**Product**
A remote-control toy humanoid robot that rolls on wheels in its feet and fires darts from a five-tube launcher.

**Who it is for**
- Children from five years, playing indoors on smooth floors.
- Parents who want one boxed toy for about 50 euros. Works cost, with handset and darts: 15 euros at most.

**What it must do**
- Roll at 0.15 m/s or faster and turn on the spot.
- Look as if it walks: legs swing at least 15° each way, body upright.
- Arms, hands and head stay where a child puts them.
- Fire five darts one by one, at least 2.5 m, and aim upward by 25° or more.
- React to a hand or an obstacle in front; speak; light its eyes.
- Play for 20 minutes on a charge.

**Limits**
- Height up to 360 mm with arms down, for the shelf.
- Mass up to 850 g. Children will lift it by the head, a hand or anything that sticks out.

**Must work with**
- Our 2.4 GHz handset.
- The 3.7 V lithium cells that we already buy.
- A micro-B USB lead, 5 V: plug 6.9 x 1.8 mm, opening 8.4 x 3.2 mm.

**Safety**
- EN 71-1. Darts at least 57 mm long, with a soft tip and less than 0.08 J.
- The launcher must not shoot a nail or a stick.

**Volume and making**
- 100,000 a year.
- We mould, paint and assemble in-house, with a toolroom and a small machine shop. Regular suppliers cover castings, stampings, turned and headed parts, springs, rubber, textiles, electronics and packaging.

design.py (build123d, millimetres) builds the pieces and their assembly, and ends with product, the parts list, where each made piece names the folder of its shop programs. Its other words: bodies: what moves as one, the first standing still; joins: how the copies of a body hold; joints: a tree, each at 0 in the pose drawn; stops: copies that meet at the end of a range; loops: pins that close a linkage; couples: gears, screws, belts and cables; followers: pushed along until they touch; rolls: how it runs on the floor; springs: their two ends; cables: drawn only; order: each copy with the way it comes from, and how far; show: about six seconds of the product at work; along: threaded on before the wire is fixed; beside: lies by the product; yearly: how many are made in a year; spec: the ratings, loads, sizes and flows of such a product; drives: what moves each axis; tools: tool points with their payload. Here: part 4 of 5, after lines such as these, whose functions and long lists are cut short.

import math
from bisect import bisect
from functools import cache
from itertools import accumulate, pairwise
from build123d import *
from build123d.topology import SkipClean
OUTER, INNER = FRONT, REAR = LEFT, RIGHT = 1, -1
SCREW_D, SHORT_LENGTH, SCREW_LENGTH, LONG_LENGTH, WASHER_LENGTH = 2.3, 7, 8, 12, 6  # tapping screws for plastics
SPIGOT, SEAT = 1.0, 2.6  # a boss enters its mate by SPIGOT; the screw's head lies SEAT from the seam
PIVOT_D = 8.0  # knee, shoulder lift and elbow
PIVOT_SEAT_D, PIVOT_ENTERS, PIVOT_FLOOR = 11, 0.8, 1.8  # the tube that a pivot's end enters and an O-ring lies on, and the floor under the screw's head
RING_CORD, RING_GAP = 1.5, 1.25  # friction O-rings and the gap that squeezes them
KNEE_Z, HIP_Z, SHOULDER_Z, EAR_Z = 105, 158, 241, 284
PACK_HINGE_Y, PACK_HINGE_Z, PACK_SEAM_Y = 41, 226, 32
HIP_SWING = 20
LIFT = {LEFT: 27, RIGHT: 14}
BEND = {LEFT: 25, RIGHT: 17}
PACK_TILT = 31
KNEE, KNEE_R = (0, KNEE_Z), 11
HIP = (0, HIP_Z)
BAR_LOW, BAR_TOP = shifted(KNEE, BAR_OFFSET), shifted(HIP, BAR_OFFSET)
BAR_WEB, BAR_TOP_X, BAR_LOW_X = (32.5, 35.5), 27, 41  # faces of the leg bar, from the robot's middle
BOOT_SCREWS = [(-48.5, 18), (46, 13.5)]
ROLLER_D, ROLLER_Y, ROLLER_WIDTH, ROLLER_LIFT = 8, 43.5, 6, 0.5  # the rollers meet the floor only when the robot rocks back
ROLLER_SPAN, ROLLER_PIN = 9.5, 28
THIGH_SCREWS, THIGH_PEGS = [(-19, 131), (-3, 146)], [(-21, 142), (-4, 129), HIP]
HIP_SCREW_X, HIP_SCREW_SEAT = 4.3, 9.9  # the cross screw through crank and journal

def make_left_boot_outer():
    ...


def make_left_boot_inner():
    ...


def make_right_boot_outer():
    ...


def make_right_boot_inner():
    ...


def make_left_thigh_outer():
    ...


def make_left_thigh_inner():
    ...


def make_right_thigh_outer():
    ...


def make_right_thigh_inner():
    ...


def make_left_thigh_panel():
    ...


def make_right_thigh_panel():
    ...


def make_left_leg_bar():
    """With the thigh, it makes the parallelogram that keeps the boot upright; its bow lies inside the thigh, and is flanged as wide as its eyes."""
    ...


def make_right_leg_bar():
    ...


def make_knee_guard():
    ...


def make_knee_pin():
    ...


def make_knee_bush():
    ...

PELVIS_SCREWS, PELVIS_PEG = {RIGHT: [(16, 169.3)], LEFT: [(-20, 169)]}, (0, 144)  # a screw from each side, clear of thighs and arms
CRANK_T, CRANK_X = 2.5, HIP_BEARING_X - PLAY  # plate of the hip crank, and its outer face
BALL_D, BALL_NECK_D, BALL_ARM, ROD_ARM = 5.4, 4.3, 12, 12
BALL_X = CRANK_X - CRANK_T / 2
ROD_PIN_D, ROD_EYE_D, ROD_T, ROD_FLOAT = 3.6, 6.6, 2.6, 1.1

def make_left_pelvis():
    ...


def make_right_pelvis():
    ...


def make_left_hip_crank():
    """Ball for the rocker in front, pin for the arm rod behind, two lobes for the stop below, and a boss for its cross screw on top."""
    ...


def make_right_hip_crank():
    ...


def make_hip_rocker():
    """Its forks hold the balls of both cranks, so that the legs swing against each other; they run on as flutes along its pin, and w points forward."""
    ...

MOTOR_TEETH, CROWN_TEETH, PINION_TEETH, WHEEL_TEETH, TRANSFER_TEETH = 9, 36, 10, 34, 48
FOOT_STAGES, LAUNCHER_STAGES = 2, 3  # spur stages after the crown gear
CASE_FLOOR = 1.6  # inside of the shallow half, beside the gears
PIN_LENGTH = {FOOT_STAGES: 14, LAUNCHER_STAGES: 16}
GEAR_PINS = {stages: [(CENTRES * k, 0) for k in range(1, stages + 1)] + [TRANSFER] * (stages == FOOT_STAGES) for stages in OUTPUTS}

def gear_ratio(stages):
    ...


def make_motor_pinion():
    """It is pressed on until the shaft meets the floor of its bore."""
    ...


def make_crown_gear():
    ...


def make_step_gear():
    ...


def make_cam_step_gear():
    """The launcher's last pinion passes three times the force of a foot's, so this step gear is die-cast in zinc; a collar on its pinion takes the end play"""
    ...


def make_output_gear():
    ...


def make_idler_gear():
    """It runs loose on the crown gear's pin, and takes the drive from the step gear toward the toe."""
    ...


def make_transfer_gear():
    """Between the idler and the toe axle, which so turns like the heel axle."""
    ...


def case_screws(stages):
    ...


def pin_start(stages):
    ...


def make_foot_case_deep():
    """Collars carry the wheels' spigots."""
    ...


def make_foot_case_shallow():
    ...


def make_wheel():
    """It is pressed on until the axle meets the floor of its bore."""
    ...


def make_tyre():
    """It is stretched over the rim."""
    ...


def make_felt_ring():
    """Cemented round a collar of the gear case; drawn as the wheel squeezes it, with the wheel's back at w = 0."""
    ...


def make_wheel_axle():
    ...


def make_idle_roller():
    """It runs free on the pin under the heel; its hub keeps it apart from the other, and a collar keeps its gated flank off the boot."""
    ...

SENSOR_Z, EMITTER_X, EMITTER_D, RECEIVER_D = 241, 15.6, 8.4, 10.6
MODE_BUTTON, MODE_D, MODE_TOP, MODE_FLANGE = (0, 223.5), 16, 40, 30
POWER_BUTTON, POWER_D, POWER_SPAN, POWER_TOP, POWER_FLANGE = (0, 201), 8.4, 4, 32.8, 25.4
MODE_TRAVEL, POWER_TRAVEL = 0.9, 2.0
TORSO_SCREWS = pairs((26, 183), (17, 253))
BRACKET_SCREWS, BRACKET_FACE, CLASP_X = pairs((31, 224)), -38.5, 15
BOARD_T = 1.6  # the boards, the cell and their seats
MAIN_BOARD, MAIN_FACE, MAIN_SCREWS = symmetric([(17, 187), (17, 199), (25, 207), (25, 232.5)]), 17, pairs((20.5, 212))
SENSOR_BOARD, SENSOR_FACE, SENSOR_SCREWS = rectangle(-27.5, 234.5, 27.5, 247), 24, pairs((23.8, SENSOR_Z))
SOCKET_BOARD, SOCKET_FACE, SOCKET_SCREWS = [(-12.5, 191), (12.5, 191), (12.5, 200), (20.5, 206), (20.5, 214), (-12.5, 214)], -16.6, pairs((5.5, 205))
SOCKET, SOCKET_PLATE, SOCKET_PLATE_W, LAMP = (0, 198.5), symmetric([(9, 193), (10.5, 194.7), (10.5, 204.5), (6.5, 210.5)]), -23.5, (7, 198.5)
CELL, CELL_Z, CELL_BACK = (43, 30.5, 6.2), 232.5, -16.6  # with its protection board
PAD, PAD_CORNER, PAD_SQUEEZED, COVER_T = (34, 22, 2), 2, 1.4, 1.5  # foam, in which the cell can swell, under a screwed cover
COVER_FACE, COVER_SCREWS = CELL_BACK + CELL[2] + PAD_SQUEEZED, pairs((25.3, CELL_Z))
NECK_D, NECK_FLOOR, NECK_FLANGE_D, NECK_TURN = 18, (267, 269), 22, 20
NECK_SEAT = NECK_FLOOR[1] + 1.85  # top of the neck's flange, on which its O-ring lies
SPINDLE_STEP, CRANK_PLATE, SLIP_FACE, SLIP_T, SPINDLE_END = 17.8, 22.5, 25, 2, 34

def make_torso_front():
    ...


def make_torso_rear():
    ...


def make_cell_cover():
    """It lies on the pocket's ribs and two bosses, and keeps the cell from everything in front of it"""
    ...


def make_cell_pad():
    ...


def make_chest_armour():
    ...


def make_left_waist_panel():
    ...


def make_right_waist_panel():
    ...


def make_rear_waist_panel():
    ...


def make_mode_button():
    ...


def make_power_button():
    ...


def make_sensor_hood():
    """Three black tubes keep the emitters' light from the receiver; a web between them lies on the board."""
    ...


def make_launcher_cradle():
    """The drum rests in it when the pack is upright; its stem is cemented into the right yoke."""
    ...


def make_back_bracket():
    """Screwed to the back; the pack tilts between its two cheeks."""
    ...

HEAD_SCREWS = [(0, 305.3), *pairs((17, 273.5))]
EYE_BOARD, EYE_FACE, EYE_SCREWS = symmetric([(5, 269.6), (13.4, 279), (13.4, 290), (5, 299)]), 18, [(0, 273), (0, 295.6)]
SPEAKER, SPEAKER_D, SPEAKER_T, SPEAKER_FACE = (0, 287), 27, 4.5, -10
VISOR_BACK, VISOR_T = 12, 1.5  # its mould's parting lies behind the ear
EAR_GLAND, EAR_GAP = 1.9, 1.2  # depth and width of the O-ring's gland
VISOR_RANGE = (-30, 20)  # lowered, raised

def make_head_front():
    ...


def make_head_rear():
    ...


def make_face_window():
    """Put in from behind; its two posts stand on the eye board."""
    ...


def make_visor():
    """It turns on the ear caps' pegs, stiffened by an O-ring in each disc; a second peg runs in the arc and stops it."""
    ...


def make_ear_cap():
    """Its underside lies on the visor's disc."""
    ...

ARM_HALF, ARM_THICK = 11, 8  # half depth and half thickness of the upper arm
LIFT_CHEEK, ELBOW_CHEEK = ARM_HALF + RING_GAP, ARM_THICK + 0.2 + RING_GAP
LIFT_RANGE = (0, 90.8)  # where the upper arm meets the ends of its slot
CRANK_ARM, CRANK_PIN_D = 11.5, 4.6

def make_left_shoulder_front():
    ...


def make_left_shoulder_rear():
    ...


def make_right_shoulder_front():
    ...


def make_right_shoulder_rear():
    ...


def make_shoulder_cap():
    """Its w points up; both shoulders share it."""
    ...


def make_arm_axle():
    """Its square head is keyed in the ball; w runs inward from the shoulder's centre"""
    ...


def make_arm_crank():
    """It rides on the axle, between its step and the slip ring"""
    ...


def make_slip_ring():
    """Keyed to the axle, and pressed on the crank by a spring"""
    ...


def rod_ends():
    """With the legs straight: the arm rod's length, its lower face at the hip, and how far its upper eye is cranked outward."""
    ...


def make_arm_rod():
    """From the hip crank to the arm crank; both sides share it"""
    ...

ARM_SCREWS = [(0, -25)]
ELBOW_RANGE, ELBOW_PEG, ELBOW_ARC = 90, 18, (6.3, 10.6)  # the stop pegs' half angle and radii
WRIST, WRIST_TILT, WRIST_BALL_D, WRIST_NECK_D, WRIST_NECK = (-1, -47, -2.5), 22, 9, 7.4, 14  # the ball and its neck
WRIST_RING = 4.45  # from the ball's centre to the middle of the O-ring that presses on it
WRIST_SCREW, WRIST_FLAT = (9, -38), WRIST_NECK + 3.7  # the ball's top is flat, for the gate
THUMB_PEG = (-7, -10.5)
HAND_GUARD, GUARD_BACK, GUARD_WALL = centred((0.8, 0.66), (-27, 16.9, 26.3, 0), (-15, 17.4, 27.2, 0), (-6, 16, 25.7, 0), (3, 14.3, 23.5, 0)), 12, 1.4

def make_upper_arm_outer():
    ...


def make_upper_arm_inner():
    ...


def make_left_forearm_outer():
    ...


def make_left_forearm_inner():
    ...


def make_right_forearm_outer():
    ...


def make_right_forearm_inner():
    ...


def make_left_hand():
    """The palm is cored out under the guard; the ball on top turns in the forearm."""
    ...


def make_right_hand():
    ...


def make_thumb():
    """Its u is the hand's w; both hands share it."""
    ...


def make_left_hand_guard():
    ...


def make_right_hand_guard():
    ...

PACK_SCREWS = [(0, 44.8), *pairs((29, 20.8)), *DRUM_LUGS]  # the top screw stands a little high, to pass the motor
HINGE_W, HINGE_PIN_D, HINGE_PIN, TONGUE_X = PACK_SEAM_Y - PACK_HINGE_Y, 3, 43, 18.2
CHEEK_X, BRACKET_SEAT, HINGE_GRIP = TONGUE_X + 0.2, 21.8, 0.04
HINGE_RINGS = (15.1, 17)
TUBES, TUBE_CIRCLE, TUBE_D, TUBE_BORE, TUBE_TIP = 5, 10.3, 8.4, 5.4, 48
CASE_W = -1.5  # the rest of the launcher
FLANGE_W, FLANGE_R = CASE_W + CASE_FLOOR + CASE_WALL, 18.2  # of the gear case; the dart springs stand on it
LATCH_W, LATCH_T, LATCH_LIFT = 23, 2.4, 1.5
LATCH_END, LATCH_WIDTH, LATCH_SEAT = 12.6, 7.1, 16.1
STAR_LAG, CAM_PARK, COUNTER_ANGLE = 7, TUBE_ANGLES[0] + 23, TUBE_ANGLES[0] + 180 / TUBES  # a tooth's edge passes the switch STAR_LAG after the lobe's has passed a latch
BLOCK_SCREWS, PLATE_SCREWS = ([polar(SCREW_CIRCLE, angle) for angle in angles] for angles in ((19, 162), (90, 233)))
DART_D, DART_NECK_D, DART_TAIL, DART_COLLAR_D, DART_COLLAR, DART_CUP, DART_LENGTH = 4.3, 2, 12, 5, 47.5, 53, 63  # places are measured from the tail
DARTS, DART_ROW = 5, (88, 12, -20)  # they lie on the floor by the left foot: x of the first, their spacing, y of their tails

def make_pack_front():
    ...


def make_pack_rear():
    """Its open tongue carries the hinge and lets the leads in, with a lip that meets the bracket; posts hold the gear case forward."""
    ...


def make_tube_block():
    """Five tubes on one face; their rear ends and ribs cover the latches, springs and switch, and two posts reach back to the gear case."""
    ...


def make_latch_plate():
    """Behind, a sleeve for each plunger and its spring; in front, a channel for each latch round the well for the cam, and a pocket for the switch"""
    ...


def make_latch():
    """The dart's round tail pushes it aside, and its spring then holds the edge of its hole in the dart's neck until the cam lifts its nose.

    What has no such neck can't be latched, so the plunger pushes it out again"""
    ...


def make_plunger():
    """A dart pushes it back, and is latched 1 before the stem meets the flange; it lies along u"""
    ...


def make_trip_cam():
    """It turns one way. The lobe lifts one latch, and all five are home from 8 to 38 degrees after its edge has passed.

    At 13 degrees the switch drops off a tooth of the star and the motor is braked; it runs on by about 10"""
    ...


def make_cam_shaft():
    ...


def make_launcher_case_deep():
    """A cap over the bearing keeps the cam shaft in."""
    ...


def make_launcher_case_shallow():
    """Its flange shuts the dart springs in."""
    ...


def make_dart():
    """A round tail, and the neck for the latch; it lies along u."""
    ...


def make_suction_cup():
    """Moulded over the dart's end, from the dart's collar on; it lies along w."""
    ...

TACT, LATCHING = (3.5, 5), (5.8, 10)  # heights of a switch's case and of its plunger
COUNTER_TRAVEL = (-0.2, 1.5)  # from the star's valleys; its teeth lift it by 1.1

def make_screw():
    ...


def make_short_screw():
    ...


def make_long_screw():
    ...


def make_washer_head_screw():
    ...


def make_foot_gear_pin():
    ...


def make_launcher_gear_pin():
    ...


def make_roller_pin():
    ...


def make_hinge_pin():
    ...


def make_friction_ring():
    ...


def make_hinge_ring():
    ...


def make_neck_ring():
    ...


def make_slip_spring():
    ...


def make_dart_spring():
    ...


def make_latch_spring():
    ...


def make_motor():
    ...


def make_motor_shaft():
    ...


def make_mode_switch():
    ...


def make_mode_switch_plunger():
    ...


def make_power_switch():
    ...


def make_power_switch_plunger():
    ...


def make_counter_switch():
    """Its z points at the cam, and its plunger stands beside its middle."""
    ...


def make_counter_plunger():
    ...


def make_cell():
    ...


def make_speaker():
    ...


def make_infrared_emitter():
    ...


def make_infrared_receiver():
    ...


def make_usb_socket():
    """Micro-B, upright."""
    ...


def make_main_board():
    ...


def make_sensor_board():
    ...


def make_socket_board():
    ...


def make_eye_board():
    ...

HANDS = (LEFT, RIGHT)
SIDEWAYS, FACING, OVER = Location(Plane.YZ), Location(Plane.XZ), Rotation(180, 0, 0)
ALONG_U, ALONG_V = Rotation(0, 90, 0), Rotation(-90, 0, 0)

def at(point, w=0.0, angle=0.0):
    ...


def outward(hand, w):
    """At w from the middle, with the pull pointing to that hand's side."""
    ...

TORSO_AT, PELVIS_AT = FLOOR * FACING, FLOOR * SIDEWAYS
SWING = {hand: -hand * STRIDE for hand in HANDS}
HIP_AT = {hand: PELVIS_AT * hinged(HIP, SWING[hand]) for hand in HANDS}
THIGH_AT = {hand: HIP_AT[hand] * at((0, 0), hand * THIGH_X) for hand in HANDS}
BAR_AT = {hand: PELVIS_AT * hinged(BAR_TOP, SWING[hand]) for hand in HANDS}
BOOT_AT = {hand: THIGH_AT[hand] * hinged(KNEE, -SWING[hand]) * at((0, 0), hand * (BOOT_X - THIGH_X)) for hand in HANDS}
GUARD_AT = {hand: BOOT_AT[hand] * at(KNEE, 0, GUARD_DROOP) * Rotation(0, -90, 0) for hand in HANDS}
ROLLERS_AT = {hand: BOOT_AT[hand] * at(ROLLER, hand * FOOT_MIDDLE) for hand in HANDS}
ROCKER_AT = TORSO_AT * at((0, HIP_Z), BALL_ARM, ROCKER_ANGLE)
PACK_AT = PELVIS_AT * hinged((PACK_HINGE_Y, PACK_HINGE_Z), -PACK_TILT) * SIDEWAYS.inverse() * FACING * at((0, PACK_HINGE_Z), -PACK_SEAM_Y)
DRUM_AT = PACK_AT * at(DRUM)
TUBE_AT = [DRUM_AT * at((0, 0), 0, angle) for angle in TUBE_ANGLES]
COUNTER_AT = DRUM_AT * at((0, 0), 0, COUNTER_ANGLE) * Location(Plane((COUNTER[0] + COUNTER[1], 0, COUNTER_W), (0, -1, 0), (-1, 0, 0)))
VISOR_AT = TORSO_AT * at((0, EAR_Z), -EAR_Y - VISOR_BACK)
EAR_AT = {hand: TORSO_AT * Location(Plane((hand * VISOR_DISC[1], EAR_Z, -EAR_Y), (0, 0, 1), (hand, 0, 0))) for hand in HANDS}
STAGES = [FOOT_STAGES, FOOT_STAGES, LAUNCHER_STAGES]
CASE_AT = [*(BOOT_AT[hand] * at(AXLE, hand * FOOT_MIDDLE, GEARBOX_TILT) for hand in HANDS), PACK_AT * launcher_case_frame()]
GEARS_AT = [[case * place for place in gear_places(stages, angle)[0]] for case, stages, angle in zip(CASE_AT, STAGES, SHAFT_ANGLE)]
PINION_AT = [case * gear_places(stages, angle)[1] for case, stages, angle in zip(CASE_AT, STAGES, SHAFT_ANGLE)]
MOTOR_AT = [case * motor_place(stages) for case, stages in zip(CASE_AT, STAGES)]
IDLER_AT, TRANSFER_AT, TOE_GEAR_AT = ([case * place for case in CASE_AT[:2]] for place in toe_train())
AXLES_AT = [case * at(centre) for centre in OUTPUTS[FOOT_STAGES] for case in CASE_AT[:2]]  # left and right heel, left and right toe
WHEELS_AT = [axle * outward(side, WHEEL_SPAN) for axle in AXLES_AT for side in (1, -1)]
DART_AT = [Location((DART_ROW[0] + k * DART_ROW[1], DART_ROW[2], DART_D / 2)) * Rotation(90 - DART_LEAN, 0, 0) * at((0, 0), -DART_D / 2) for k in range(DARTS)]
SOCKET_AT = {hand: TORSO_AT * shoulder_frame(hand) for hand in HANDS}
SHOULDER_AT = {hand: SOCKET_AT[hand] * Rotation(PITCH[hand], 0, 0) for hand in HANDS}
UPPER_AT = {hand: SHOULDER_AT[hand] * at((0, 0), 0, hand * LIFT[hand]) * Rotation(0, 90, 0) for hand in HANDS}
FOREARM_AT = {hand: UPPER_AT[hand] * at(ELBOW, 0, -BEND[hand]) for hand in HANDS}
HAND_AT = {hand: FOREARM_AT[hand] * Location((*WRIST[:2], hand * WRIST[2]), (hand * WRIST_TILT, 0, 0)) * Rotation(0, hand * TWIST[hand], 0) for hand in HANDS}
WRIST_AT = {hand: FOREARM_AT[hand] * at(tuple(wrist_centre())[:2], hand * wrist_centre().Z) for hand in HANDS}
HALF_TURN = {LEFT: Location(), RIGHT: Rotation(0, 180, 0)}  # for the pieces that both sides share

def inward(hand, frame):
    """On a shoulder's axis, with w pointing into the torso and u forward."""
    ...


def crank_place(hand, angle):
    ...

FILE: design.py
def rod_span(hand, angle):
    """From the pin on the hip crank to the pin on the arm crank, in the pelvis's coordinates."""
    low = (PELVIS_AT.inverse() * HIP_AT[hand] * at((ROD_ARM, HIP_Z))).position
    top = (PELVIS_AT.inverse() * crank_place(hand, angle) * at((CRANK_ARM, 0), SLIP_FACE + ROD_FLOAT + ROD_T / 2)).position
    return low, top


def crank_angle(hand):
    low, high = -30, 30
    for _ in range(30):
        middle = (low + high) / 2
        a, b = rod_span(hand, middle)
        low, high = (middle, high) if math.hypot(b.X - a.X, b.Y - a.Y) > rod_ends()[0] else (low, middle)
    return middle


CRANK_ANGLE = {hand: crank_angle(hand) for hand in HANDS}
CRANK_AT = {hand: crank_place(hand, CRANK_ANGLE[hand]) for hand in HANDS}
AXLE_AT = {hand: inward(hand, SHOULDER_AT[hand]) for hand in HANDS}


def rod_place(hand):
    low, top = rod_span(hand, CRANK_ANGLE[hand])
    lean = math.degrees(math.atan2(low.X - top.X, top.Y - low.Y))
    return PELVIS_AT * at((low.X, low.Y), top.Z - hand * (rod_ends()[2] + ROD_T / 2), lean) * HALF_TURN[hand]


ROD_AT = {hand: rod_place(hand) for hand in HANDS}


def seated(frame, places, side, seat=SEAT):
    """Screws whose heads lie on that side of a seam."""
    return [frame * at(place, side * seat) * (OVER if side < 0 else Location()) for place in places]


SIDE = {LEFT: "left", RIGHT: "right"}
SCREWS = {
    **{f"{name} {SIDE[hand]}": places for hand in HANDS for name, places in {
        "gearbox": seated(CASE_AT[HANDS.index(hand)], case_screws(FOOT_STAGES), -1),
        "boot": seated(BOOT_AT[hand], BOOT_SCREWS, -hand),
        "knee": seated(BOOT_AT[hand], [KNEE], -hand),
        "pelvis": seated(PELVIS_AT, PELVIS_SCREWS[hand], hand),
        "thigh": seated(THIGH_AT[hand], THIGH_SCREWS, hand),
        "shoulder": seated(SHOULDER_AT[hand], [(0, 0)], REAR, PIVOT_FLOOR - PIVOT_ENTERS - LIFT_CHEEK),
        "upper arm": seated(UPPER_AT[hand], ARM_SCREWS, -hand),
        "forearm": seated(FOREARM_AT[hand], [(0, 0)], -hand, PIVOT_FLOOR - PIVOT_ENTERS - ELBOW_CHEEK) + seated(FOREARM_AT[hand], [WRIST_SCREW], -hand)}.items()},
    "torso": seated(TORSO_AT, TORSO_SCREWS, REAR),
    "main board": seated(TORSO_AT, MAIN_SCREWS, REAR, BOARD_T - MAIN_FACE),
    "head": seated(TORSO_AT, HEAD_SCREWS, REAR),
    "gearbox launcher": seated(CASE_AT[2], case_screws(LAUNCHER_STAGES), -1),
    **{name: seated(DRUM_AT, places, REAR, -CASE_W - CASE_FLOOR) for name, places in (("latch plate", PLATE_SCREWS), ("tube block", BLOCK_SCREWS))},
    "pack": seated(PACK_AT, PACK_SCREWS, REAR)}
SHORT_SCREWS = {
    "sensor board": seated(TORSO_AT, SENSOR_SCREWS, REAR, BOARD_T - SENSOR_FACE),
    "socket board": seated(TORSO_AT, SOCKET_SCREWS, FRONT, SOCKET_FACE + BOARD_T),
    "cell cover": seated(TORSO_AT, COVER_SCREWS, FRONT, COVER_FACE + COVER_T),
    "eye board": seated(TORSO_AT, EYE_SCREWS, REAR, BOARD_T - EYE_FACE),
    **{f"hip {SIDE[hand]}": [HIP_AT[hand] * at((0, HIP_Z + HIP_SCREW_SEAT), hand * HIP_SCREW_X) * ALONG_V] for hand in HANDS}}
LONG_SCREWS = {"bracket": seated(TORSO_AT, BRACKET_SCREWS, REAR, BRACKET_SEAT)}
WASHER_SCREWS = {f"{name} {SIDE[hand]}": [place] for hand in HANDS for name, place in (
    ("axle", AXLE_AT[hand] * at((0, 0), SPINDLE_END)), ("crank", CRANK_AT[hand] * at((CRANK_ARM, 0), SLIP_FACE + ROD_T + 2 * ROD_FLOAT)))}
RINGS = {f"{name} {SIDE[hand]}": [frame[hand] * at((0, 0), side * (half + RING_GAP / 2)) for side in (1, -1)]
         for hand in HANDS for name, frame, half in (("lift", SHOULDER_AT, ARM_HALF), ("elbow", FOREARM_AT, ARM_THICK + 0.2))}


def every(groups):
    return [place for places in groups.values() for place in places]


if __name__ == "__main__":
    guard, knee_pin, knee_bush, cap, thumb, ear_cap = make_knee_guard(), make_knee_pin(), make_knee_bush(), make_shoulder_cap(), make_thumb(), make_ear_cap()
    upper_outer, upper_inner, axle, crank, slip_ring, arm_rod = make_upper_arm_outer(), make_upper_arm_inner(), make_arm_axle(), make_arm_crank(), make_slip_ring(), make_arm_rod()
    case_deep, case_shallow, motor, shaft, pinion = make_foot_case_deep(), make_foot_case_shallow(), make_motor(), make_motor_shaft(), make_motor_pinion()
    crown, step_gear, output_gear, foot_pin, launcher_pin = make_crown_gear(), make_step_gear(), make_output_gear(), make_foot_gear_pin(), make_launcher_gear_pin()
    wheel, tyre, felt, wheel_axle, roller, roller_pin = make_wheel(), make_tyre(), make_felt_ring(), make_wheel_axle(), make_idle_roller(), make_roller_pin()
    latch, plunger, dart_spring, latch_spring, slip_spring = make_latch(), make_plunger(), make_dart_spring(), make_latch_spring(), make_slip_spring()
    screw, short_screw, long_screw, washer_screw = make_screw(), make_short_screw(), make_long_screw(), make_washer_head_screw()
    ring, hinge_ring, emitter = make_friction_ring(), make_hinge_ring(), make_infrared_emitter()
    idler, transfer_gear, dart, cup = make_idler_gear(), make_transfer_gear(), make_dart(), make_suction_cup()
    assembly = Compound(children=[
        TORSO_AT * make_torso_front(),  # Torso front-1
        TORSO_AT * make_torso_rear(),  # Torso rear-1
        TORSO_AT * make_chest_armour(),  # Chest armour-1
        TORSO_AT * make_left_waist_panel(),  # Left waist panel-1
        TORSO_AT * make_right_waist_panel(),  # Right waist panel-1
        TORSO_AT * make_rear_waist_panel(),  # Rear waist panel-1
        TORSO_AT * make_back_bracket(),  # Back bracket-1
        TORSO_AT * make_launcher_cradle(),  # Launcher cradle-1
        TORSO_AT * at(MODE_BUTTON) * make_mode_button(),  # Mode button-1
        TORSO_AT * at(POWER_BUTTON) * make_power_button(),  # Power button-1
        TORSO_AT * at((0, 0), MAIN_FACE - BOARD_T) * make_main_board(),  # Main board-1
        TORSO_AT * at(MODE_BUTTON, MAIN_FACE) * make_mode_switch(),  # Mode switch-1
        TORSO_AT * at(MODE_BUTTON, MAIN_FACE) * make_mode_switch_plunger(),  # Mode switch plunger-1
        TORSO_AT * at(POWER_BUTTON, MAIN_FACE) * make_power_switch(),  # Power switch-1
        TORSO_AT * at(POWER_BUTTON, MAIN_FACE) * make_power_switch_plunger(),  # Power switch plunger-1
        TORSO_AT * at((0, 0), SENSOR_FACE - BOARD_T) * make_sensor_board(),  # Sensor board-1
        TORSO_AT * at((0, SENSOR_Z)) * make_sensor_hood(),  # Sensor hood-1
        *[TORSO_AT * at((hand * EMITTER_X, SENSOR_Z), SENSOR_FACE) * emitter for hand in HANDS],  # Infrared emitter
        TORSO_AT * at((0, SENSOR_Z), SENSOR_FACE) * make_infrared_receiver(),  # Infrared receiver-1
        TORSO_AT * at((0, 0), SOCKET_FACE + BOARD_T) * HALF_TURN[RIGHT] * make_socket_board(),  # Socket board-1
        TORSO_AT * at(SOCKET, SOCKET_FACE) * HALF_TURN[RIGHT] * make_usb_socket(),  # USB socket-1
        TORSO_AT * at((0, CELL_Z), CELL_BACK) * make_cell(),  # Cell-1
        TORSO_AT * at((0, CELL_Z), COVER_FACE - PAD[2]) * make_cell_pad(),  # Cell pad-1
        TORSO_AT * at((0, CELL_Z), COVER_FACE) * make_cell_cover(),  # Cell cover-1
        TORSO_AT * make_head_front(),  # Head front-1
        TORSO_AT * make_head_rear(),  # Head rear-1
        TORSO_AT * at((0, NECK_SEAT + RING_GAP / 2)) * ALONG_V * make_neck_ring(),  # Neck ring-1
        TORSO_AT * make_face_window(),  # Face window-1
        TORSO_AT * at((0, 0), EYE_FACE - BOARD_T) * make_eye_board(),  # Eye board-1
        TORSO_AT * at(SPEAKER, SPEAKER_FACE) * make_speaker(),  # Speaker-1
        VISOR_AT * make_visor(),  # Visor-1
        *[EAR_AT[hand] * ear_cap for hand in HANDS],  # Ear cap
        PELVIS_AT * make_left_pelvis(),  # Left pelvis-1
        PELVIS_AT * make_right_pelvis(),  # Right pelvis-1
        ROCKER_AT * make_hip_rocker(),  # Hip rocker-1
        HIP_AT[LEFT] * make_left_hip_crank(),  # Left hip crank-1
        HIP_AT[RIGHT] * make_right_hip_crank(),  # Right hip crank-1
        THIGH_AT[LEFT] * make_left_thigh_outer(),  # Left thigh outer-1
        THIGH_AT[LEFT] * make_left_thigh_inner(),  # Left thigh inner-1
        THIGH_AT[LEFT] * make_left_thigh_panel(),  # Left thigh panel-1
        THIGH_AT[RIGHT] * make_right_thigh_outer(),  # Right thigh outer-1
        THIGH_AT[RIGHT] * make_right_thigh_inner(),  # Right thigh inner-1
        THIGH_AT[RIGHT] * make_right_thigh_panel(),  # Right thigh panel-1
        BAR_AT[LEFT] * make_left_leg_bar(),  # Left leg bar-1
        BAR_AT[RIGHT] * make_right_leg_bar(),  # Right leg bar-1
        BOOT_AT[LEFT] * make_left_boot_outer(),  # Left boot outer-1
        BOOT_AT[LEFT] * make_left_boot_inner(),  # Left boot inner-1
        BOOT_AT[RIGHT] * make_right_boot_outer(),  # Right boot outer-1
        BOOT_AT[RIGHT] * make_right_boot_inner(),  # Right boot inner-1
        *[GUARD_AT[hand] * guard for hand in HANDS],  # Knee guard
        *[BOOT_AT[hand] * at(KNEE) * outward(hand, 0) * knee_pin for hand in HANDS],  # Knee pin
        *[BOOT_AT[hand] * at(KNEE) * outward(-hand, 0) * knee_bush for hand in HANDS],  # Knee bush
        *[place * case_deep for place in CASE_AT[:2]],  # Foot case deep
        *[place * case_shallow for place in CASE_AT[:2]],  # Foot case shallow
        CASE_AT[2] * make_launcher_case_deep(),  # Launcher case deep-1
        CASE_AT[2] * make_launcher_case_shallow(),  # Launcher case shallow-1
        *[place * motor for place in MOTOR_AT],  # Motor
        *[place * shaft for place in MOTOR_AT],  # Motor shaft
        *[place * pinion for place in PINION_AT],  # Motor pinion
        *[gears[-1] * crown for gears in GEARS_AT],  # Crown gear
        *[gears[-2] * step_gear for gears in GEARS_AT],  # Step gear
        GEARS_AT[2][1] * make_cam_step_gear(),  # Cam step gear-1
        *[place * output_gear for place in (*(gears[0] for gears in GEARS_AT), *TOE_GEAR_AT)],  # Output gear
        *[place * idler for place in IDLER_AT],  # Idler gear
        *[place * transfer_gear for place in TRANSFER_AT],  # Transfer gear
        *[case * at(centre, pin_start(FOOT_STAGES)) * foot_pin for case in CASE_AT[:2] for centre in GEAR_PINS[FOOT_STAGES]],  # Foot gear pin
        *[CASE_AT[2] * at(centre, pin_start(LAUNCHER_STAGES)) * launcher_pin for centre in GEAR_PINS[LAUNCHER_STAGES]],  # Launcher gear pin
        *[place * wheel_axle for place in AXLES_AT],  # Wheel axle
        *[place * wheel for place in WHEELS_AT],  # Wheel
        *[place * tyre for place in WHEELS_AT],  # Tyre
        *[place * felt for place in WHEELS_AT],  # Felt ring
        *[ROLLERS_AT[hand] * at((0, 0), -ROLLER_PIN / 2) * roller_pin for hand in HANDS],  # Roller pin
        *[ROLLERS_AT[hand] * outward(side, ROLLER_SPAN - ROLLER_WIDTH) * roller for hand in HANDS for side in (1, -1)],  # Idle roller
        *[ROD_AT[hand] * arm_rod for hand in HANDS],  # Arm rod
        *[CRANK_AT[hand] * crank for hand in HANDS],  # Arm crank
        *[AXLE_AT[hand] * axle for hand in HANDS],  # Arm axle
        *[AXLE_AT[hand] * slip_ring for hand in HANDS],  # Slip ring
        *[AXLE_AT[hand] * at((0, 0), SLIP_FACE + SLIP_T) * slip_spring for hand in HANDS],  # Slip spring
        SHOULDER_AT[LEFT] * make_left_shoulder_front(),  # Left shoulder front-1
        SHOULDER_AT[LEFT] * make_left_shoulder_rear(),  # Left shoulder rear-1
        SHOULDER_AT[RIGHT] * make_right_shoulder_front(),  # Right shoulder front-1
        SHOULDER_AT[RIGHT] * make_right_shoulder_rear(),  # Right shoulder rear-1
        *[SHOULDER_AT[hand] * HALF_TURN[hand] * ALONG_V * cap for hand in HANDS],  # Shoulder cap
        *[UPPER_AT[hand] * HALF_TURN[hand] * upper_outer for hand in HANDS],  # Upper arm outer
        *[UPPER_AT[hand] * HALF_TURN[hand] * upper_inner for hand in HANDS],  # Upper arm inner
        FOREARM_AT[LEFT] * make_left_forearm_outer(),  # Left forearm outer-1
        FOREARM_AT[LEFT] * make_left_forearm_inner(),  # Left forearm inner-1
        FOREARM_AT[RIGHT] * make_right_forearm_outer(),  # Right forearm outer-1
        FOREARM_AT[RIGHT] * make_right_forearm_inner(),  # Right forearm inner-1
        HAND_AT[LEFT] * make_left_hand(),  # Left hand-1
        HAND_AT[RIGHT] * make_right_hand(),  # Right hand-1
        HAND_AT[LEFT] * at((0, 0), -GUARD_BACK) * make_left_hand_guard(),  # Left hand guard-1
        HAND_AT[RIGHT] * at((0, 0), GUARD_BACK) * make_right_hand_guard(),  # Right hand guard-1
        *[HAND_AT[hand] * at((THUMB_PEG[0], 0)) * Rotation(0, -90 * hand, 0) * thumb for hand in HANDS],  # Thumb
        PACK_AT * make_pack_front(),  # Pack front-1
        PACK_AT * make_pack_rear(),  # Pack rear-1
        PACK_AT * Location((-HINGE_PIN / 2, 0, HINGE_W)) * ALONG_U * make_hinge_pin(),  # Hinge pin-1
        *[PACK_AT * Location((hand * u, 0, HINGE_W)) * ALONG_U * hinge_ring for u in HINGE_RINGS for hand in HANDS],  # Hinge ring
        *[EAR_AT[hand] * at((0, 0), -EAR_GLAND / 2) * hinge_ring for hand in HANDS],  # Hinge ring
        *[WRIST_AT[hand] * at((0, 0), hand * WRIST_RING) * hinge_ring for hand in HANDS],  # Hinge ring
        DRUM_AT * make_tube_block(),  # Tube block-1
        DRUM_AT * make_latch_plate(),  # Latch plate-1
        DRUM_AT * at((0, 0), 0, CAM_PARK) * make_trip_cam(),  # Trip cam-1
        CASE_AT[2] * make_cam_shaft(),  # Cam shaft-1
        *[place * latch for place in TUBE_AT],  # Latch
        *[place * Location((LATCH_END, 0, LATCH_W + LATCH_T / 2)) * ALONG_U * latch_spring for place in TUBE_AT],  # Latch spring
        *[place * at((TUBE_CIRCLE, 0)) * Rotation(0, -90, 0) * plunger for place in TUBE_AT],  # Plunger
        *[place * at((TUBE_CIRCLE, 0), FLANGE_W) * dart_spring for place in TUBE_AT],  # Dart spring
        COUNTER_AT * make_counter_switch(),  # Counter switch-1
        COUNTER_AT * make_counter_plunger(),  # Counter plunger-1
        *[place * Rotation(0, -90, 0) * dart for place in DART_AT],  # Dart
        *[place * at((0, 0), DART_CUP) * cup for place in DART_AT],  # Suction cup
        *[place * ring for place in every(RINGS)],  # Friction ring
        *[place * screw for place in every(SCREWS)],  # Screw
        *[place * long_screw for place in every(LONG_SCREWS)],  # Long screw
        *[place * short_screw for place in every(SHORT_SCREWS)],  # Short screw
        *[place * washer_screw for place in every(WASHER_SCREWS)],  # Washer head screw
    ])


# ================================================================ the product
WHITE, BLUE, BLACK, DARK, SILVER = "#f0efea plastic", "#1b3c94 plastic", "#1c1c1c plastic", "#3a3836 plastic", "silver paint"
NATURAL, ACETAL = "#f3efdc plastic", "acetal (POM)"


def made(material, finish, *names):
    return {name: {"folder": name.lower().replace(" ", "_"), "material": material, "finish": finish} for name in names}


def both(*names):
    return [f"{hand} {name}" for name in names for hand in ("Left", "Right")]


def bought(name, finish, material, grams, **more):
    return {"bought": name, "finish": finish, "material": material, "grams": grams, **more}


CORE_D, CELL_CORE_D, PAIR = 0.8, 1.3, ("red", "black")  # 28 and 22 AWG
VOLTS, MOTOR_RPM, MESH_EFFICIENCY = 3.7, 8000, 0.87
MOTOR_AMPS, MOTOR_TORQUE = (0.4, 1.3), (0.001, 0.004)  # running and stalled, A and N m
SENSE_VOLTS, SENSE_OHMS = 0.2, {FOOT_STAGES: 0.24, LAUNCHER_STAGES: 0.39}  # each motor's current is chopped at SENSE_VOLTS on its shunt
MOTOR = "130-size brushed DC motor 3.7 V 1.5 W, 8000 rpm, with knurled shaft, solder tags and suppression capacitor"
PIECES = {
    **made("ABS", WHITE, "Torso front", "Torso rear", "Head front", "Head rear", "Knee pin", "Knee bush",
           *both("pelvis", "thigh outer", "thigh inner", "boot outer", "boot inner", "shoulder front", "shoulder rear", "forearm outer", "forearm inner")),
    **made("ABS", BLUE, "Rear waist panel", "Shoulder cap", "Ear cap", "Tube block", *both("waist panel", "thigh panel")),
    **made("ABS", SILVER, "Chest armour", *both("hand guard")),
    **made("ABS", BLACK, "Mode button", "Power button", "Sensor hood", "Upper arm outer", "Upper arm inner"),
    **made(ACETAL, BLACK, "Wheel", *both("leg bar")),
    **made("ABS", DARK, "Pack front", "Pack rear", "Back bracket", "Launcher cradle"),
    **made("ABS", NATURAL, "Cell cover"),
    **made("foam", "black rubber", "Cell pad"),
    **made("PP", "#f07f1a plastic", "Dart"),
    **made("TPE", "#d8102c plastic", "Suction cup"),
    **made("PVC", BLACK, "Thumb", *both("hand")),  # rigid
    **made("PC", "#1230b4 plastic", "Knee guard"),
    **made("PC", "#1b2620 plastic", "Visor"),
    **made("PC", "#0e1110 plastic", "Face window"),
    **made("TPE", "black rubber", "Tyre"),
    **made(ACETAL, NATURAL, "Motor pinion", "Crown gear", "Step gear", "Output gear", "Idler gear", "Transfer gear", "Idle roller", "Hip rocker", "Arm rod", "Arm axle", "Slip ring",
           "Latch", "Plunger", "Trip cam", *both("hip crank")),
    **made("PA6", NATURAL, "Arm crank", "Foot case deep", "Foot case shallow", "Launcher case deep", "Launcher case shallow", "Latch plate"),
    **made("zinc", "zinc", "Cam step gear"),
    **made("cold-heading steel C10C", "zinc steel", "Wheel axle", "Cam shaft"),
    **made("spring steel", "steel", "Slip spring", "Dart spring", "Latch spring"),
    **made("FR4", "green", "Main board", "Sensor board", "Socket board", "Eye board"),
    "Screw": {"bought": f"TAPPING {SCREW_D}x{SCREW_LENGTH}"},
    "Short screw": {"bought": f"TAPPING {SCREW_D}x{SHORT_LENGTH}"},
    "Long screw": {"bought": f"TAPPING {SCREW_D}x{LONG_LENGTH}"},
    "Washer head screw": bought(f"washer-head tapping screw {SCREW_D} x {WASHER_LENGTH}", "zinc steel", "steel", 0.5,
                                threads=[{"male": True, "d": SCREW_D, "pitch": -1.035, "from": [0, 0, 0], "to": [0, 0, -WASHER_LENGTH]}]),
    "Foot gear pin": {"bought": f"ISO2338 2x{PIN_LENGTH[FOOT_STAGES]}"},

    "Launcher gear pin": {"bought": f"ISO2338 2x{PIN_LENGTH[LAUNCHER_STAGES]}"},
    "Roller pin": {"bought": f"ISO2338 2x{ROLLER_PIN}"},
    "Hinge pin": bought(f"steel pin {HINGE_PIN_D} x {HINGE_PIN}, knurled at one end", "steel", "steel", 2.5),  # drawn without its knurl
    "Friction ring": {"bought": f"ORING {PIVOT_D:g}x{RING_CORD}"},
    "Hinge ring": {"bought": f"ORING {HINGE_PIN_D}x{RING_CORD}"},
    "Neck ring": {"bought": f"ORING {NECK_D}x{RING_CORD}"},
    "Felt ring": bought("soft felt ring 8.6 x 12 x 2", "black rubber", "felt", 0.02),
    "Motor": bought(MOTOR, "zinc steel", "steel", 17),
    "Motor shaft": bought(MOTOR, "steel", "steel", 0.2),
    "Mode switch": bought("soft-touch push switch 6 x 6 x 5, 1.3 mm travel, 12 V 50 mA, spring return", "black plastic", "PA6", 0.2),
    "Mode switch plunger": bought("soft-touch push switch 6 x 6 x 5, 1.3 mm travel, 12 V 50 mA, spring return", "black plastic", "PA6", 0.05),
    "Power switch": bought("latching push switch 5.8 x 5.8 x 10, 2 mm travel, 30 V 0.1 A, spring return", "grey plastic", "PA6", 0.5),
    "Power switch plunger": bought("latching push switch 5.8 x 5.8 x 10, 2 mm travel, 30 V 0.1 A, spring return", "white plastic", "PA6", 0.1),
    "Counter switch": bought("detector switch 6.3 x 3 x 3.2, 1.7 mm travel, 5 V 10 mA, spring return", "black plastic", "PA6", 0.1),
    "Counter plunger": bought("detector switch 6.3 x 3 x 3.2, 1.7 mm travel, 5 V 10 mA, spring return", "white plastic", "PA6", 0.02),
    "Cell": bought("lithium polymer cell 603040, 3.7 V 600 mAh, 10 C, 43 x 30.5 x 6.2 with its 4 A protection circuit, PTC thermistor and 22 AWG lead", "aluminium", "lithium polymer", 14),
    "Speaker": bought("speaker 27 mm, 8 ohm 1 W", "black plastic", "steel", 5),
    "Infrared emitter": bought("infrared LED 5 mm, 940 nm", "#101018 plastic", "epoxy", 0.3),
    "Infrared receiver": bought("infrared receiver 38 kHz, top view", "#101010 plastic", "epoxy", 0.2),
    "USB socket": bought("micro-B USB socket, upright, 5 V 1 A", "stainless steel", "stainless steel 304", 0.3),
}


def spot(frame, u=0.0, v=0.0, w=0.0):
    return [round(value, 3) for value in (frame * Location((u, v, w))).position]


def way(frame, u=0.0, v=0.0, w=1.0):
    return [round(value, 5) for value in ((frame * Location((u, v, w))).position - frame.position).normalized()]


def numbered(name, *numbers):
    return [f"{name}-{number}" for number in numbers]


def among(name, groups, *tags):
    """The copies that stand in the places with these tags."""
    order = [tag for tag, places in groups.items() for _ in places]
    return [f"{name}-{k}" for k, tag in enumerate(order, 1) if tag in tags]


def screws(*tags):
    kinds = {"Screw": SCREWS, "Short screw": SHORT_SCREWS, "Long screw": LONG_SCREWS, "Washer head screw": WASHER_SCREWS}
    return [copy for name, groups in kinds.items() for copy in among(name, groups, *tags)]


def hinge(name, on, moves, frame, axis=(0, 0, 1), point=(0, 0, 0), **words):
    return {"name": name, "type": "hinge", "on": on, "moves": moves, "at": spot(frame, *point), "axis": way(frame, *axis), **words}


def slide(name, on, frame, axis, stroke, **words):
    return {"name": name, "type": "slide", "on": on, "moves": name, "at": spot(frame), "axis": way(frame, *axis), "range": [0, stroke], **words}


def stop(joint, value, *between):
    return {"joint": joint, "at": value, "between": list(between)}


def put(copies, frame=None, axis=(0, 0, 1), travel=60):
    return {"put": [copies] if isinstance(copies, str) else copies, **({"from": way(frame, *axis), "travel": travel} if frame else {})}


def group(name, *steps):
    return {"group": name, "steps": list(steps)}


def cable(d, finish, *points):
    """points: (body, frame, place, direction)"""
    return {"d": d, "finish": finish, "through": [[body, spot(frame, *place), way(frame, *direction)] for body, frame, place, direction in points]}


def reflected(vector, normal):
    return vector - normal * (2 * vector.dot(normal) / normal.dot(normal))


def lead(colours, *points, d=CORE_D, tags=None):
    """A flat lead, as one cable a core, from pin 1 on. It leaves its plug across the robot and runs on without a twist; each core may end on a tag of its own."""
    through = cable(d, None, *points)["through"]
    across = [Vector(-1, 0, 0)]
    for (_, a, start), (_, b, end) in pairwise(through):
        chord = Vector(b) - Vector(a)
        across.append(reflected(reflected(across[-1], chord), Vector(end) - reflected(Vector(start), chord)))
    ends = sorted(cable(d, None, *tags)["through"], key=lambda end: Vector(end[1]).dot(across[-1])) if tags else []
    return [{"d": d, "finish": f"{colour} plastic",
             "through": [[body, [round(value, 3) for value in Vector(place) + side * (d + 0.05) * (k - (len(colours) - 1) / 2)], direction] for (body, place, direction), side in zip(through, across)] + ends[k:k + 1]}
            for k, colour in enumerate(colours)]


PLUS, MINUS = (0, 0, 1), (0, 0, -1)
# Each joint is 0 as drawn. Only the wheels and the launcher's cam are driven.
BODIES = {"torso": [], "head": ["Head front-1", "Head rear-1", "Face window-1", "Eye board-1", "Speaker-1", "Ear cap-1", "Ear cap-2", "Hinge ring-5", "Hinge ring-6", *screws("head", "eye board")],
          "visor": ["Visor-1"], "rocker": ["Hip rocker-1"],
          "mode button": ["Mode button-1"], "mode switch": ["Mode switch plunger-1"], "power button": ["Power button-1"], "power switch": ["Power switch plunger-1"],
          "pack": ["Pack front-1", "Pack rear-1", "Tube block-1", "Latch plate-1", "Launcher case deep-1", "Launcher case shallow-1", "Motor-3", "Counter switch-1",
                   *numbered("Launcher gear pin", 1, 2, 3), *numbered("Hinge ring", 1, 2, 3, 4), *screws("latch plate", "tube block", "pack", "gearbox launcher"),
                   *(f"{name} spring-{n}" for name in ("Dart", "Latch") for n in range(1, TUBES + 1))],
          "cam": ["Trip cam-1", "Cam shaft-1", "Output gear-3"], "counter": ["Counter plunger-1"]}
JOINS = [*([name, "Torso front-1", "glue"] for name in ("Chest armour-1", "Left waist panel-1", "Right waist panel-1", "Launcher cradle-1")),
         *([f"Suction cup-{n}", f"Dart-{n}", "overmould"] for n in range(1, DARTS + 1)), ["Cell pad-1", "Cell cover-1", "glue"],  # the pad is self-adhesive
         ["Rear waist panel-1", "Torso rear-1", "glue"], ["Speaker-1", "Head rear-1", "glue"], ["Hinge pin-1", "Back bracket-1", "press"],
         ["Mode switch-1", "Main board-1", "solder"], ["Power switch-1", "Main board-1", "solder"], ["USB socket-1", "Socket board-1", "solder"],
         *([name, "Sensor board-1", "solder"] for name in ("Infrared emitter-1", "Infrared emitter-2", "Infrared receiver-1")),
         ["Ear cap-1", "Head front-1", "glue"], ["Ear cap-2", "Head front-1", "glue"], ["Trip cam-1", "Cam shaft-1", "press"]]
JOINTS = [hinge("neck", "torso", "head", TORSO_AT, (0, 1, 0), (0, NECK_FLOOR[0], 0), range=[-NECK_TURN, NECK_TURN], holds_by=["Neck ring-1", "Head rear-1"]),  # turned by hand
          hinge("visor", "head", "visor", VISOR_AT, (-1, 0, 0), (0, 0, VISOR_BACK), range=list(VISOR_RANGE), holds_by=["Hinge ring-5", "Visor-1"]),
          hinge("pack tilt", "torso", "pack", PELVIS_AT, PLUS, (PACK_HINGE_Y, PACK_HINGE_Z, 0), range=[0, PACK_TILT], holds_by=["Hinge ring-1", "Hinge pin-1"]),
          hinge("rocker", "torso", "rocker", ROCKER_AT),
          hinge("launcher", "pack", "cam", DRUM_AT),
          slide("counter", "pack", COUNTER_AT, MINUS, 0, range=list(COUNTER_TRAVEL)),
          slide("mode button", "torso", TORSO_AT * at(MODE_BUTTON, MODE_FLANGE), MINUS, MODE_TRAVEL),
          slide("mode switch", "torso", TORSO_AT * at(MODE_BUTTON, MAIN_FACE + TACT[0]), MINUS, MODE_TRAVEL),
          slide("power button", "torso", TORSO_AT * at(POWER_BUTTON, POWER_FLANGE), MINUS, POWER_TRAVEL),
          slide("power switch", "torso", TORSO_AT * at(POWER_BUTTON, MAIN_FACE + LATCHING[0]), MINUS, POWER_TRAVEL)]
STOPS = [stop("neck", NECK_TURN, "Head front-1", "Torso front-1"), stop("neck", -NECK_TURN, "Head rear-1", "Torso rear-1"),
         *(stop("visor", angle, "Visor-1", "Ear cap-1") for angle in VISOR_RANGE),
         stop("pack tilt", 0, "Pack rear-1", "Back bracket-1"), stop("pack tilt", PACK_TILT, "Pack front-1", "Launcher cradle-1"),
         *(end for name, travel in (("mode", MODE_TRAVEL), ("power", POWER_TRAVEL)) for end in (
             stop(f"{name} button", 0, f"{name.title()} button-1", "Torso front-1"), stop(f"{name} button", travel, f"{name.title()} button-1", f"{name.title()} switch plunger-1"),
             stop(f"{name} switch", travel, f"{name.title()} switch plunger-1", f"{name.title()} switch-1")))]
LOOPS, COUPLES, SPRINGS, DRIVES = [], [], [], []
FOLLOWERS = [{"joint": "counter", "between": ["Counter plunger-1", "Trip cam-1"], "toward": -1},
             *({"joint": f"{name.lower()} switch", "between": [f"{name} switch plunger-1", f"{name} button-1"], "toward": -1} for name in ("Mode", "Power"))]


def geared_axle(name, axle, gear, case):
    """The gear is pressed down to the collar on the bench, and both are laid into the open case."""
    JOINS.append([gear, axle, "press"])
    return [group(f"{name} axle", put(axle), put(gear, case, PLUS, 15)), put(f"@{name} axle", case, PLUS, 50)]


def gear_train(k, name, on, output, axle):
    """Joints and couples from the output back to the motor, and the steps that build the gears into their case."""
    stages, case = STAGES[k], CASE_AT[k]
    steps = ["Cam step gear-1"] * (stages == LAUNCHER_STAGES) + [f"Step gear-{k + 1}"]
    gears = [f"Output gear-{k + 1}", *steps, f"Crown gear-{k + 1}"]
    joints = [output, *(f"{name} step gear {n}" for n in range(1, stages)), f"{name} crown gear"]
    for n in range(1, stages + 1):
        BODIES[joints[n]] = [gears[n]]
        JOINTS.append(hinge(joints[n], on, joints[n], GEARS_AT[k][n]))
        turn = 1 if n == 1 and k == 2 else -1
        COUPLES.append({"follows": joints[n], "drive": joints[n - 1], "ratio": turn * WHEEL_TEETH / PINION_TEETH, "between": [gears[n], gears[n - 1]]})
    rotor, motor, shaft, pinion = f"{name} motor", f"Motor-{k + 1}", f"Motor shaft-{k + 1}", f"Motor pinion-{k + 1}"
    BODIES[rotor] = [shaft, pinion]
    JOINS.append([pinion, shaft, "press"])
    JOINTS.append(hinge(rotor, on, rotor, MOTOR_AT[k]))
    COUPLES.append({"follows": rotor, "drive": joints[-1], "ratio": CROWN_TEETH / MOTOR_TEETH, "between": [pinion, gears[-1]]})
    gain = gear_ratio(stages) * MESH_EFFICIENCY ** (stages + 1)
    share = (SENSE_VOLTS / SENSE_OHMS[stages] - MOTOR_AMPS[0]) / (MOTOR_AMPS[1] - MOTOR_AMPS[0])
    peak = MOTOR_TORQUE[0] + share * (MOTOR_TORQUE[1] - MOTOR_TORQUE[0])  # at the current's limit
    DRIVES.append({"joint": output, "by": [motor, shaft], "rated": round(MOTOR_TORQUE[0] * gain, 3), "peak": round(peak * gain, 3), "speed": round(MOTOR_RPM * 6 / gear_ratio(stages))})
    return [group(rotor, put([motor, shaft]), put(pinion, MOTOR_AT[k], PLUS, 10)), put(f"@{rotor}", case, PLUS, 25), *(put(gear, case, PLUS, 25) for gear in gears[:0:-1]),
            *geared_axle(output, axle, gears[0], case)]


def leg(hand):
    """Bodies and joints from the wheels to the hip crank, and the steps that build them."""
    k, side, own = HANDS.index(hand), SIDE[hand], SIDE[hand].title()
    n, case, boot, out, inner = k + 1, CASE_AT[k], BOOT_AT[hand], (0, 0, hand), (0, 0, -hand)
    pins, rollers = numbered("Foot gear pin", *range(3 * n - 2, 3 * n + 1)), numbered("Idle roller", 2 * n - 1, 2 * n)
    axles, (wheels, tyres, felts) = numbered("Wheel axle", n, n + 2), (numbered(name, 2 * n - 1, 2 * n, 2 * n + 3, 2 * n + 4) for name in ("Wheel", "Tyre", "Felt ring"))
    step_gear, idler, transfer_gear, toe_gear = f"Step gear-{n}", f"Idler gear-{n}", f"Transfer gear-{n}", f"Output gear-{n + 3}"
    BODIES.update({
        f"{side} thigh": [f"{own} thigh outer-1", f"{own} thigh inner-1", f"{own} thigh panel-1", f"{own} hip crank-1", *screws(f"thigh {side}", f"hip {side}")],
        f"{side} leg bar": [f"{own} leg bar-1"],
        f"{side} boot": [f"{own} boot outer-1", f"{own} boot inner-1", *(f"{name}-{n}" for name in ("Knee guard", "Knee pin", "Knee bush", "Foot case deep", "Foot case shallow", "Motor")),
                         *pins, *felts, f"Roller pin-{n}", *screws(f"boot {side}", f"knee {side}", f"gearbox {side}")],
        f"{side} wheels": [axles[0], f"Output gear-{n}", *wheels[:2], *tyres[:2]], f"{side} toe wheels": [axles[1], toe_gear, *wheels[2:], *tyres[2:]],
        f"{side} idler gear": [idler], f"{side} transfer gear": [transfer_gear],
        **{roller.lower(): [roller] for roller in rollers}})
    JOINS.extend([[f"{own} thigh panel-1", f"{own} thigh outer-1", "glue"], [f"{own} hip crank-1", f"{own} thigh inner-1", "press"],
                  *([wheel, axles[place // 2], "press"] for place, wheel in enumerate(wheels)),
                  *([tyre, wheel, "press"] for tyre, wheel in zip(tyres, wheels)),  # the tyres are stretched on
                  *([ring, f"Foot case {half}-{n}", "glue"] for ring, half in zip(felts, 2 * ("deep", "shallow")))])
    swing = [-HIP_SWING - SWING[hand], HIP_SWING - SWING[hand]]
    JOINTS.extend([hinge(f"{side} hip", "torso", f"{side} thigh", THIGH_AT[hand], PLUS, (*HIP, 0), range=swing),
                   hinge(f"{side} knee", f"{side} thigh", f"{side} boot", boot, PLUS, (*KNEE, 0)),
                   hinge(f"{side} leg bar", "torso", f"{side} leg bar", PELVIS_AT, PLUS, (*BAR_TOP, hand * BAR_WEB[0])),
                   *(hinge(f"{side} {name}", f"{side} boot", f"{side} {name}", frame)
                     for name, frame in (("wheels", case), ("idler gear", IDLER_AT[k]), ("transfer gear", TRANSFER_AT[k]), ("toe wheels", AXLES_AT[k + 2]))),
                   *(hinge(roller.lower(), f"{side} boot", roller.lower(), ROLLERS_AT[hand], point=(0, 0, w * (ROLLER_SPAN - ROLLER_WIDTH / 2))) for roller, w in zip(rollers, (1, -1)))])
    STOPS.extend(stop(f"{side} hip", angle, f"{own} hip crank-1", f"{own} pelvis-1") for angle in swing)
    LOOPS.extend([{"between": [f"{side} leg bar", f"{side} boot"], "at": spot(boot, *BAR_LOW), "axis": way(boot)},
                  {"between": ["rocker", f"{side} thigh"], "type": "slot", "at": spot(HIP_AT[hand], -BALL_ARM, HIP_Z, hand * BALL_X), "axis": way(ROCKER_AT), "along": way(ROCKER_AT, 1.8 * hand, 0, -1)}])
    heel_train = gear_train(k, side, f"{side} boot", f"{side} wheels", axles[0])
    onward = [("step gear 1", step_gear, PINION_TEETH), ("idler gear", idler, WHEEL_TEETH), ("transfer gear", transfer_gear, TRANSFER_TEETH), ("toe wheels", toe_gear, WHEEL_TEETH)]
    COUPLES.extend({"follows": f"{side} {mate[0]}", "drive": f"{side} {gear[0]}", "ratio": -gear[2] / mate[2], "between": [mate[1], gear[1]]} for gear, mate in pairwise(onward))
    return [
        group(f"{side} gearbox", put(f"Foot case shallow-{n}"), put(pins, case, PLUS, 25), *heel_train, put(idler, case, PLUS, 25), put(transfer_gear, case, PLUS, 25),
              *geared_axle(f"{side} toe", axles[1], toe_gear, case), put(f"Foot case deep-{n}", case, PLUS, 25), put(screws(f"gearbox {side}"), case, MINUS, 25),
              put(felts[::2], case, PLUS, 15), put(felts[1::2], case, MINUS, 15),
              put(wheels[::2], case, PLUS, 15), put(wheels[1::2], case, MINUS, 15), put(tyres[::2], case, PLUS, 15), put(tyres[1::2], case, MINUS, 15)),
        group(f"{side} rollers", put(f"Roller pin-{n}"), put(rollers[0], boot, PLUS, 15), put(rollers[1], boot, MINUS, 15)),
        put(f"{own} boot inner-1"), put(f"@{side} gearbox", boot, out), put(f"@{side} rollers", boot, out),
        put(f"{own} thigh inner-1", boot, out), put(f"{own} leg bar-1", boot, out), put(f"{own} thigh outer-1", boot, out), put(screws(f"thigh {side}"), boot, out, 35),
        put(f"{own} thigh panel-1", boot, out, 25), put(f"{own} boot outer-1", boot, out), put(screws(f"boot {side}"), boot, inner, 40),
        put(f"Knee guard-{n}", GUARD_AT[hand], PLUS, 50), put(f"Knee pin-{n}", boot, out, 30), put(f"Knee bush-{n}", boot, inner, 30), put(screws(f"knee {side}"), boot, inner, 35),
        put(f"{own} pelvis-1", boot, inner, 40), put(f"Arm rod-{n}", boot, inner, 40), put(f"{own} hip crank-1", boot, inner, 25), put(screws(f"hip {side}"), HIP_AT[hand], (0, 1, 0), 25)]


def arm(hand):
    """Bodies and joints from the hand to the arm rod; the steps that hang the light spindle on the rod, and those that close the arm round it once the torso is shut."""
    side, own, n, out, inner = SIDE[hand], SIDE[hand].title(), HANDS.index(hand) + 1, (0, 0, hand), (0, 0, -hand)
    shoulder, upper, fore, palm, axle = SHOULDER_AT[hand], UPPER_AT[hand], FOREARM_AT[hand], HAND_AT[hand], AXLE_AT[hand]
    lift_rings, elbow_rings = among("Friction ring", RINGS, f"lift {side}"), among("Friction ring", RINGS, f"elbow {side}")[::hand]
    wrist_ring = f"Hinge ring-{n + 6}"
    BODIES.update({
        f"{side} arm rod": [f"Arm rod-{n}"],
        f"{side} arm crank": [f"Arm crank-{n}", *screws(f"crank {side}")],
        f"{side} shoulder": [f"{own} shoulder front-1", f"{own} shoulder rear-1", *(f"{name}-{n}" for name in ("Shoulder cap", "Arm axle", "Slip ring", "Slip spring")),
                             *lift_rings, *screws(f"shoulder {side}", f"axle {side}")],
        f"{side} upper arm": [f"Upper arm outer-{n}", f"Upper arm inner-{n}", *screws(f"upper arm {side}")],
        f"{side} forearm": [f"{own} forearm outer-1", f"{own} forearm inner-1", *elbow_rings, wrist_ring, *screws(f"forearm {side}")],
        f"{side} hand": [f"{own} hand-1", f"{own} hand guard-1", f"Thumb-{n}"]})
    JOINS.extend([[f"Shoulder cap-{n}", f"{own} shoulder front-1", "glue"], [f"{own} hand guard-1", f"{own} hand-1", "glue"], [f"Thumb-{n}", f"{own} hand-1", "glue"]])
    lift, bend = [angle - LIFT[hand] for angle in LIFT_RANGE], [-BEND[hand], ELBOW_RANGE - BEND[hand]]
    clear = {"after": {"right lift": 30}} if hand == RIGHT else {}  # the right arm passes the launcher only when it is lifted
    JOINTS.extend([hinge(f"{side} arm rod", f"{side} thigh", f"{side} arm rod", HIP_AT[hand], PLUS, (ROD_ARM, HIP_Z, hand * (CRANK_X + ROD_T / 2))),
                   hinge(f"{side} arm swing", "torso", f"{side} arm crank", SOCKET_AT[hand], (1, 0, 0), (-hand * CRANK_PLATE, 0, 0)),
                   hinge(f"{side} shoulder", f"{side} arm crank", f"{side} shoulder", shoulder, (1, 0, 0), holds_by=[f"Slip ring-{n}", f"Arm crank-{n}"], **clear),
                   hinge(f"{side} lift", f"{side} shoulder", f"{side} upper arm", shoulder, out, range=lift, holds_by=[lift_rings[0], f"Upper arm outer-{n}"],
                         after={f"{side} shoulder": -40}),  # the hand comes right in only in front of the thigh
                   hinge(f"{side} elbow", f"{side} upper arm", f"{side} forearm", fore, MINUS, range=bend, holds_by=[elbow_rings[0], f"Upper arm outer-{n}"]),
                   hinge(f"{side} wrist", f"{side} forearm", f"{side} hand", palm, (0, 1, 0), (0, WRIST_NECK, 0), holds_by=[wrist_ring, f"{own} hand-1"])])
    STOPS.extend(stop(f"{side} elbow", angle, f"{own} forearm outer-1", f"Upper arm outer-{n}") for angle in bend)
    STOPS.extend(stop(f"{side} lift", angle, f"Upper arm {half}-{n}", f"{own} shoulder front-1") for angle, half in zip(lift, ("inner", "outer")))
    LOOPS.append({"between": [f"{side} arm rod", f"{side} arm crank"], "type": "slot", "at": spot(CRANK_AT[hand], CRANK_ARM, 0, SLIP_FACE + ROD_FLOAT + ROD_T / 2),
                  "axis": way(ROD_AT[hand], 1, 0, 0), "along": way(ROD_AT[hand])})
    spindle = [group(f"{side} spindle", put(f"Arm axle-{n}"), *(put(f"{name}-{n}", axle, PLUS, 25) for name in ("Arm crank", "Slip ring", "Slip spring")), put(screws(f"axle {side}"), axle, PLUS, 15)),
               put(f"@{side} spindle", axle, MINUS, 30), put(screws(f"crank {side}"), axle, PLUS, 15)]
    return spindle, [
        group(f"{side} hand", put(f"{own} hand-1"), put(f"Thumb-{n}", palm, inner, 15)),
        group(f"{side} upper arm", put(f"Upper arm outer-{n}"), put(f"Upper arm inner-{n}", upper, inner, 20), put(screws(f"upper arm {side}"), upper, inner, 20)),
        group(f"{side} arm", put(f"{own} forearm inner-1"), put(elbow_rings[1], fore, out, 30), put(f"@{side} upper arm", fore, out, 30), put(elbow_rings[0], fore, out, 10),
              put(f"@{side} hand", fore, out, 40), put(wrist_ring, fore, out, 20), put(f"{own} forearm outer-1", fore, out, 30), put(screws(f"forearm {side}"), fore, inner, 40),
              put(f"{own} hand guard-1", palm, out, 30)),
        put(f"{own} shoulder rear-1", shoulder, MINUS, 50), put(lift_rings[1], shoulder, PLUS, 30), put(f"@{side} arm", shoulder, PLUS, 40), put(lift_rings[0], shoulder, PLUS, 10),
        put(f"{own} shoulder front-1", shoulder, PLUS, 40), put(screws(f"shoulder {side}"), shoulder, MINUS, 45), put(f"Shoulder cap-{n}", shoulder, (0, 1, 0), 30)]
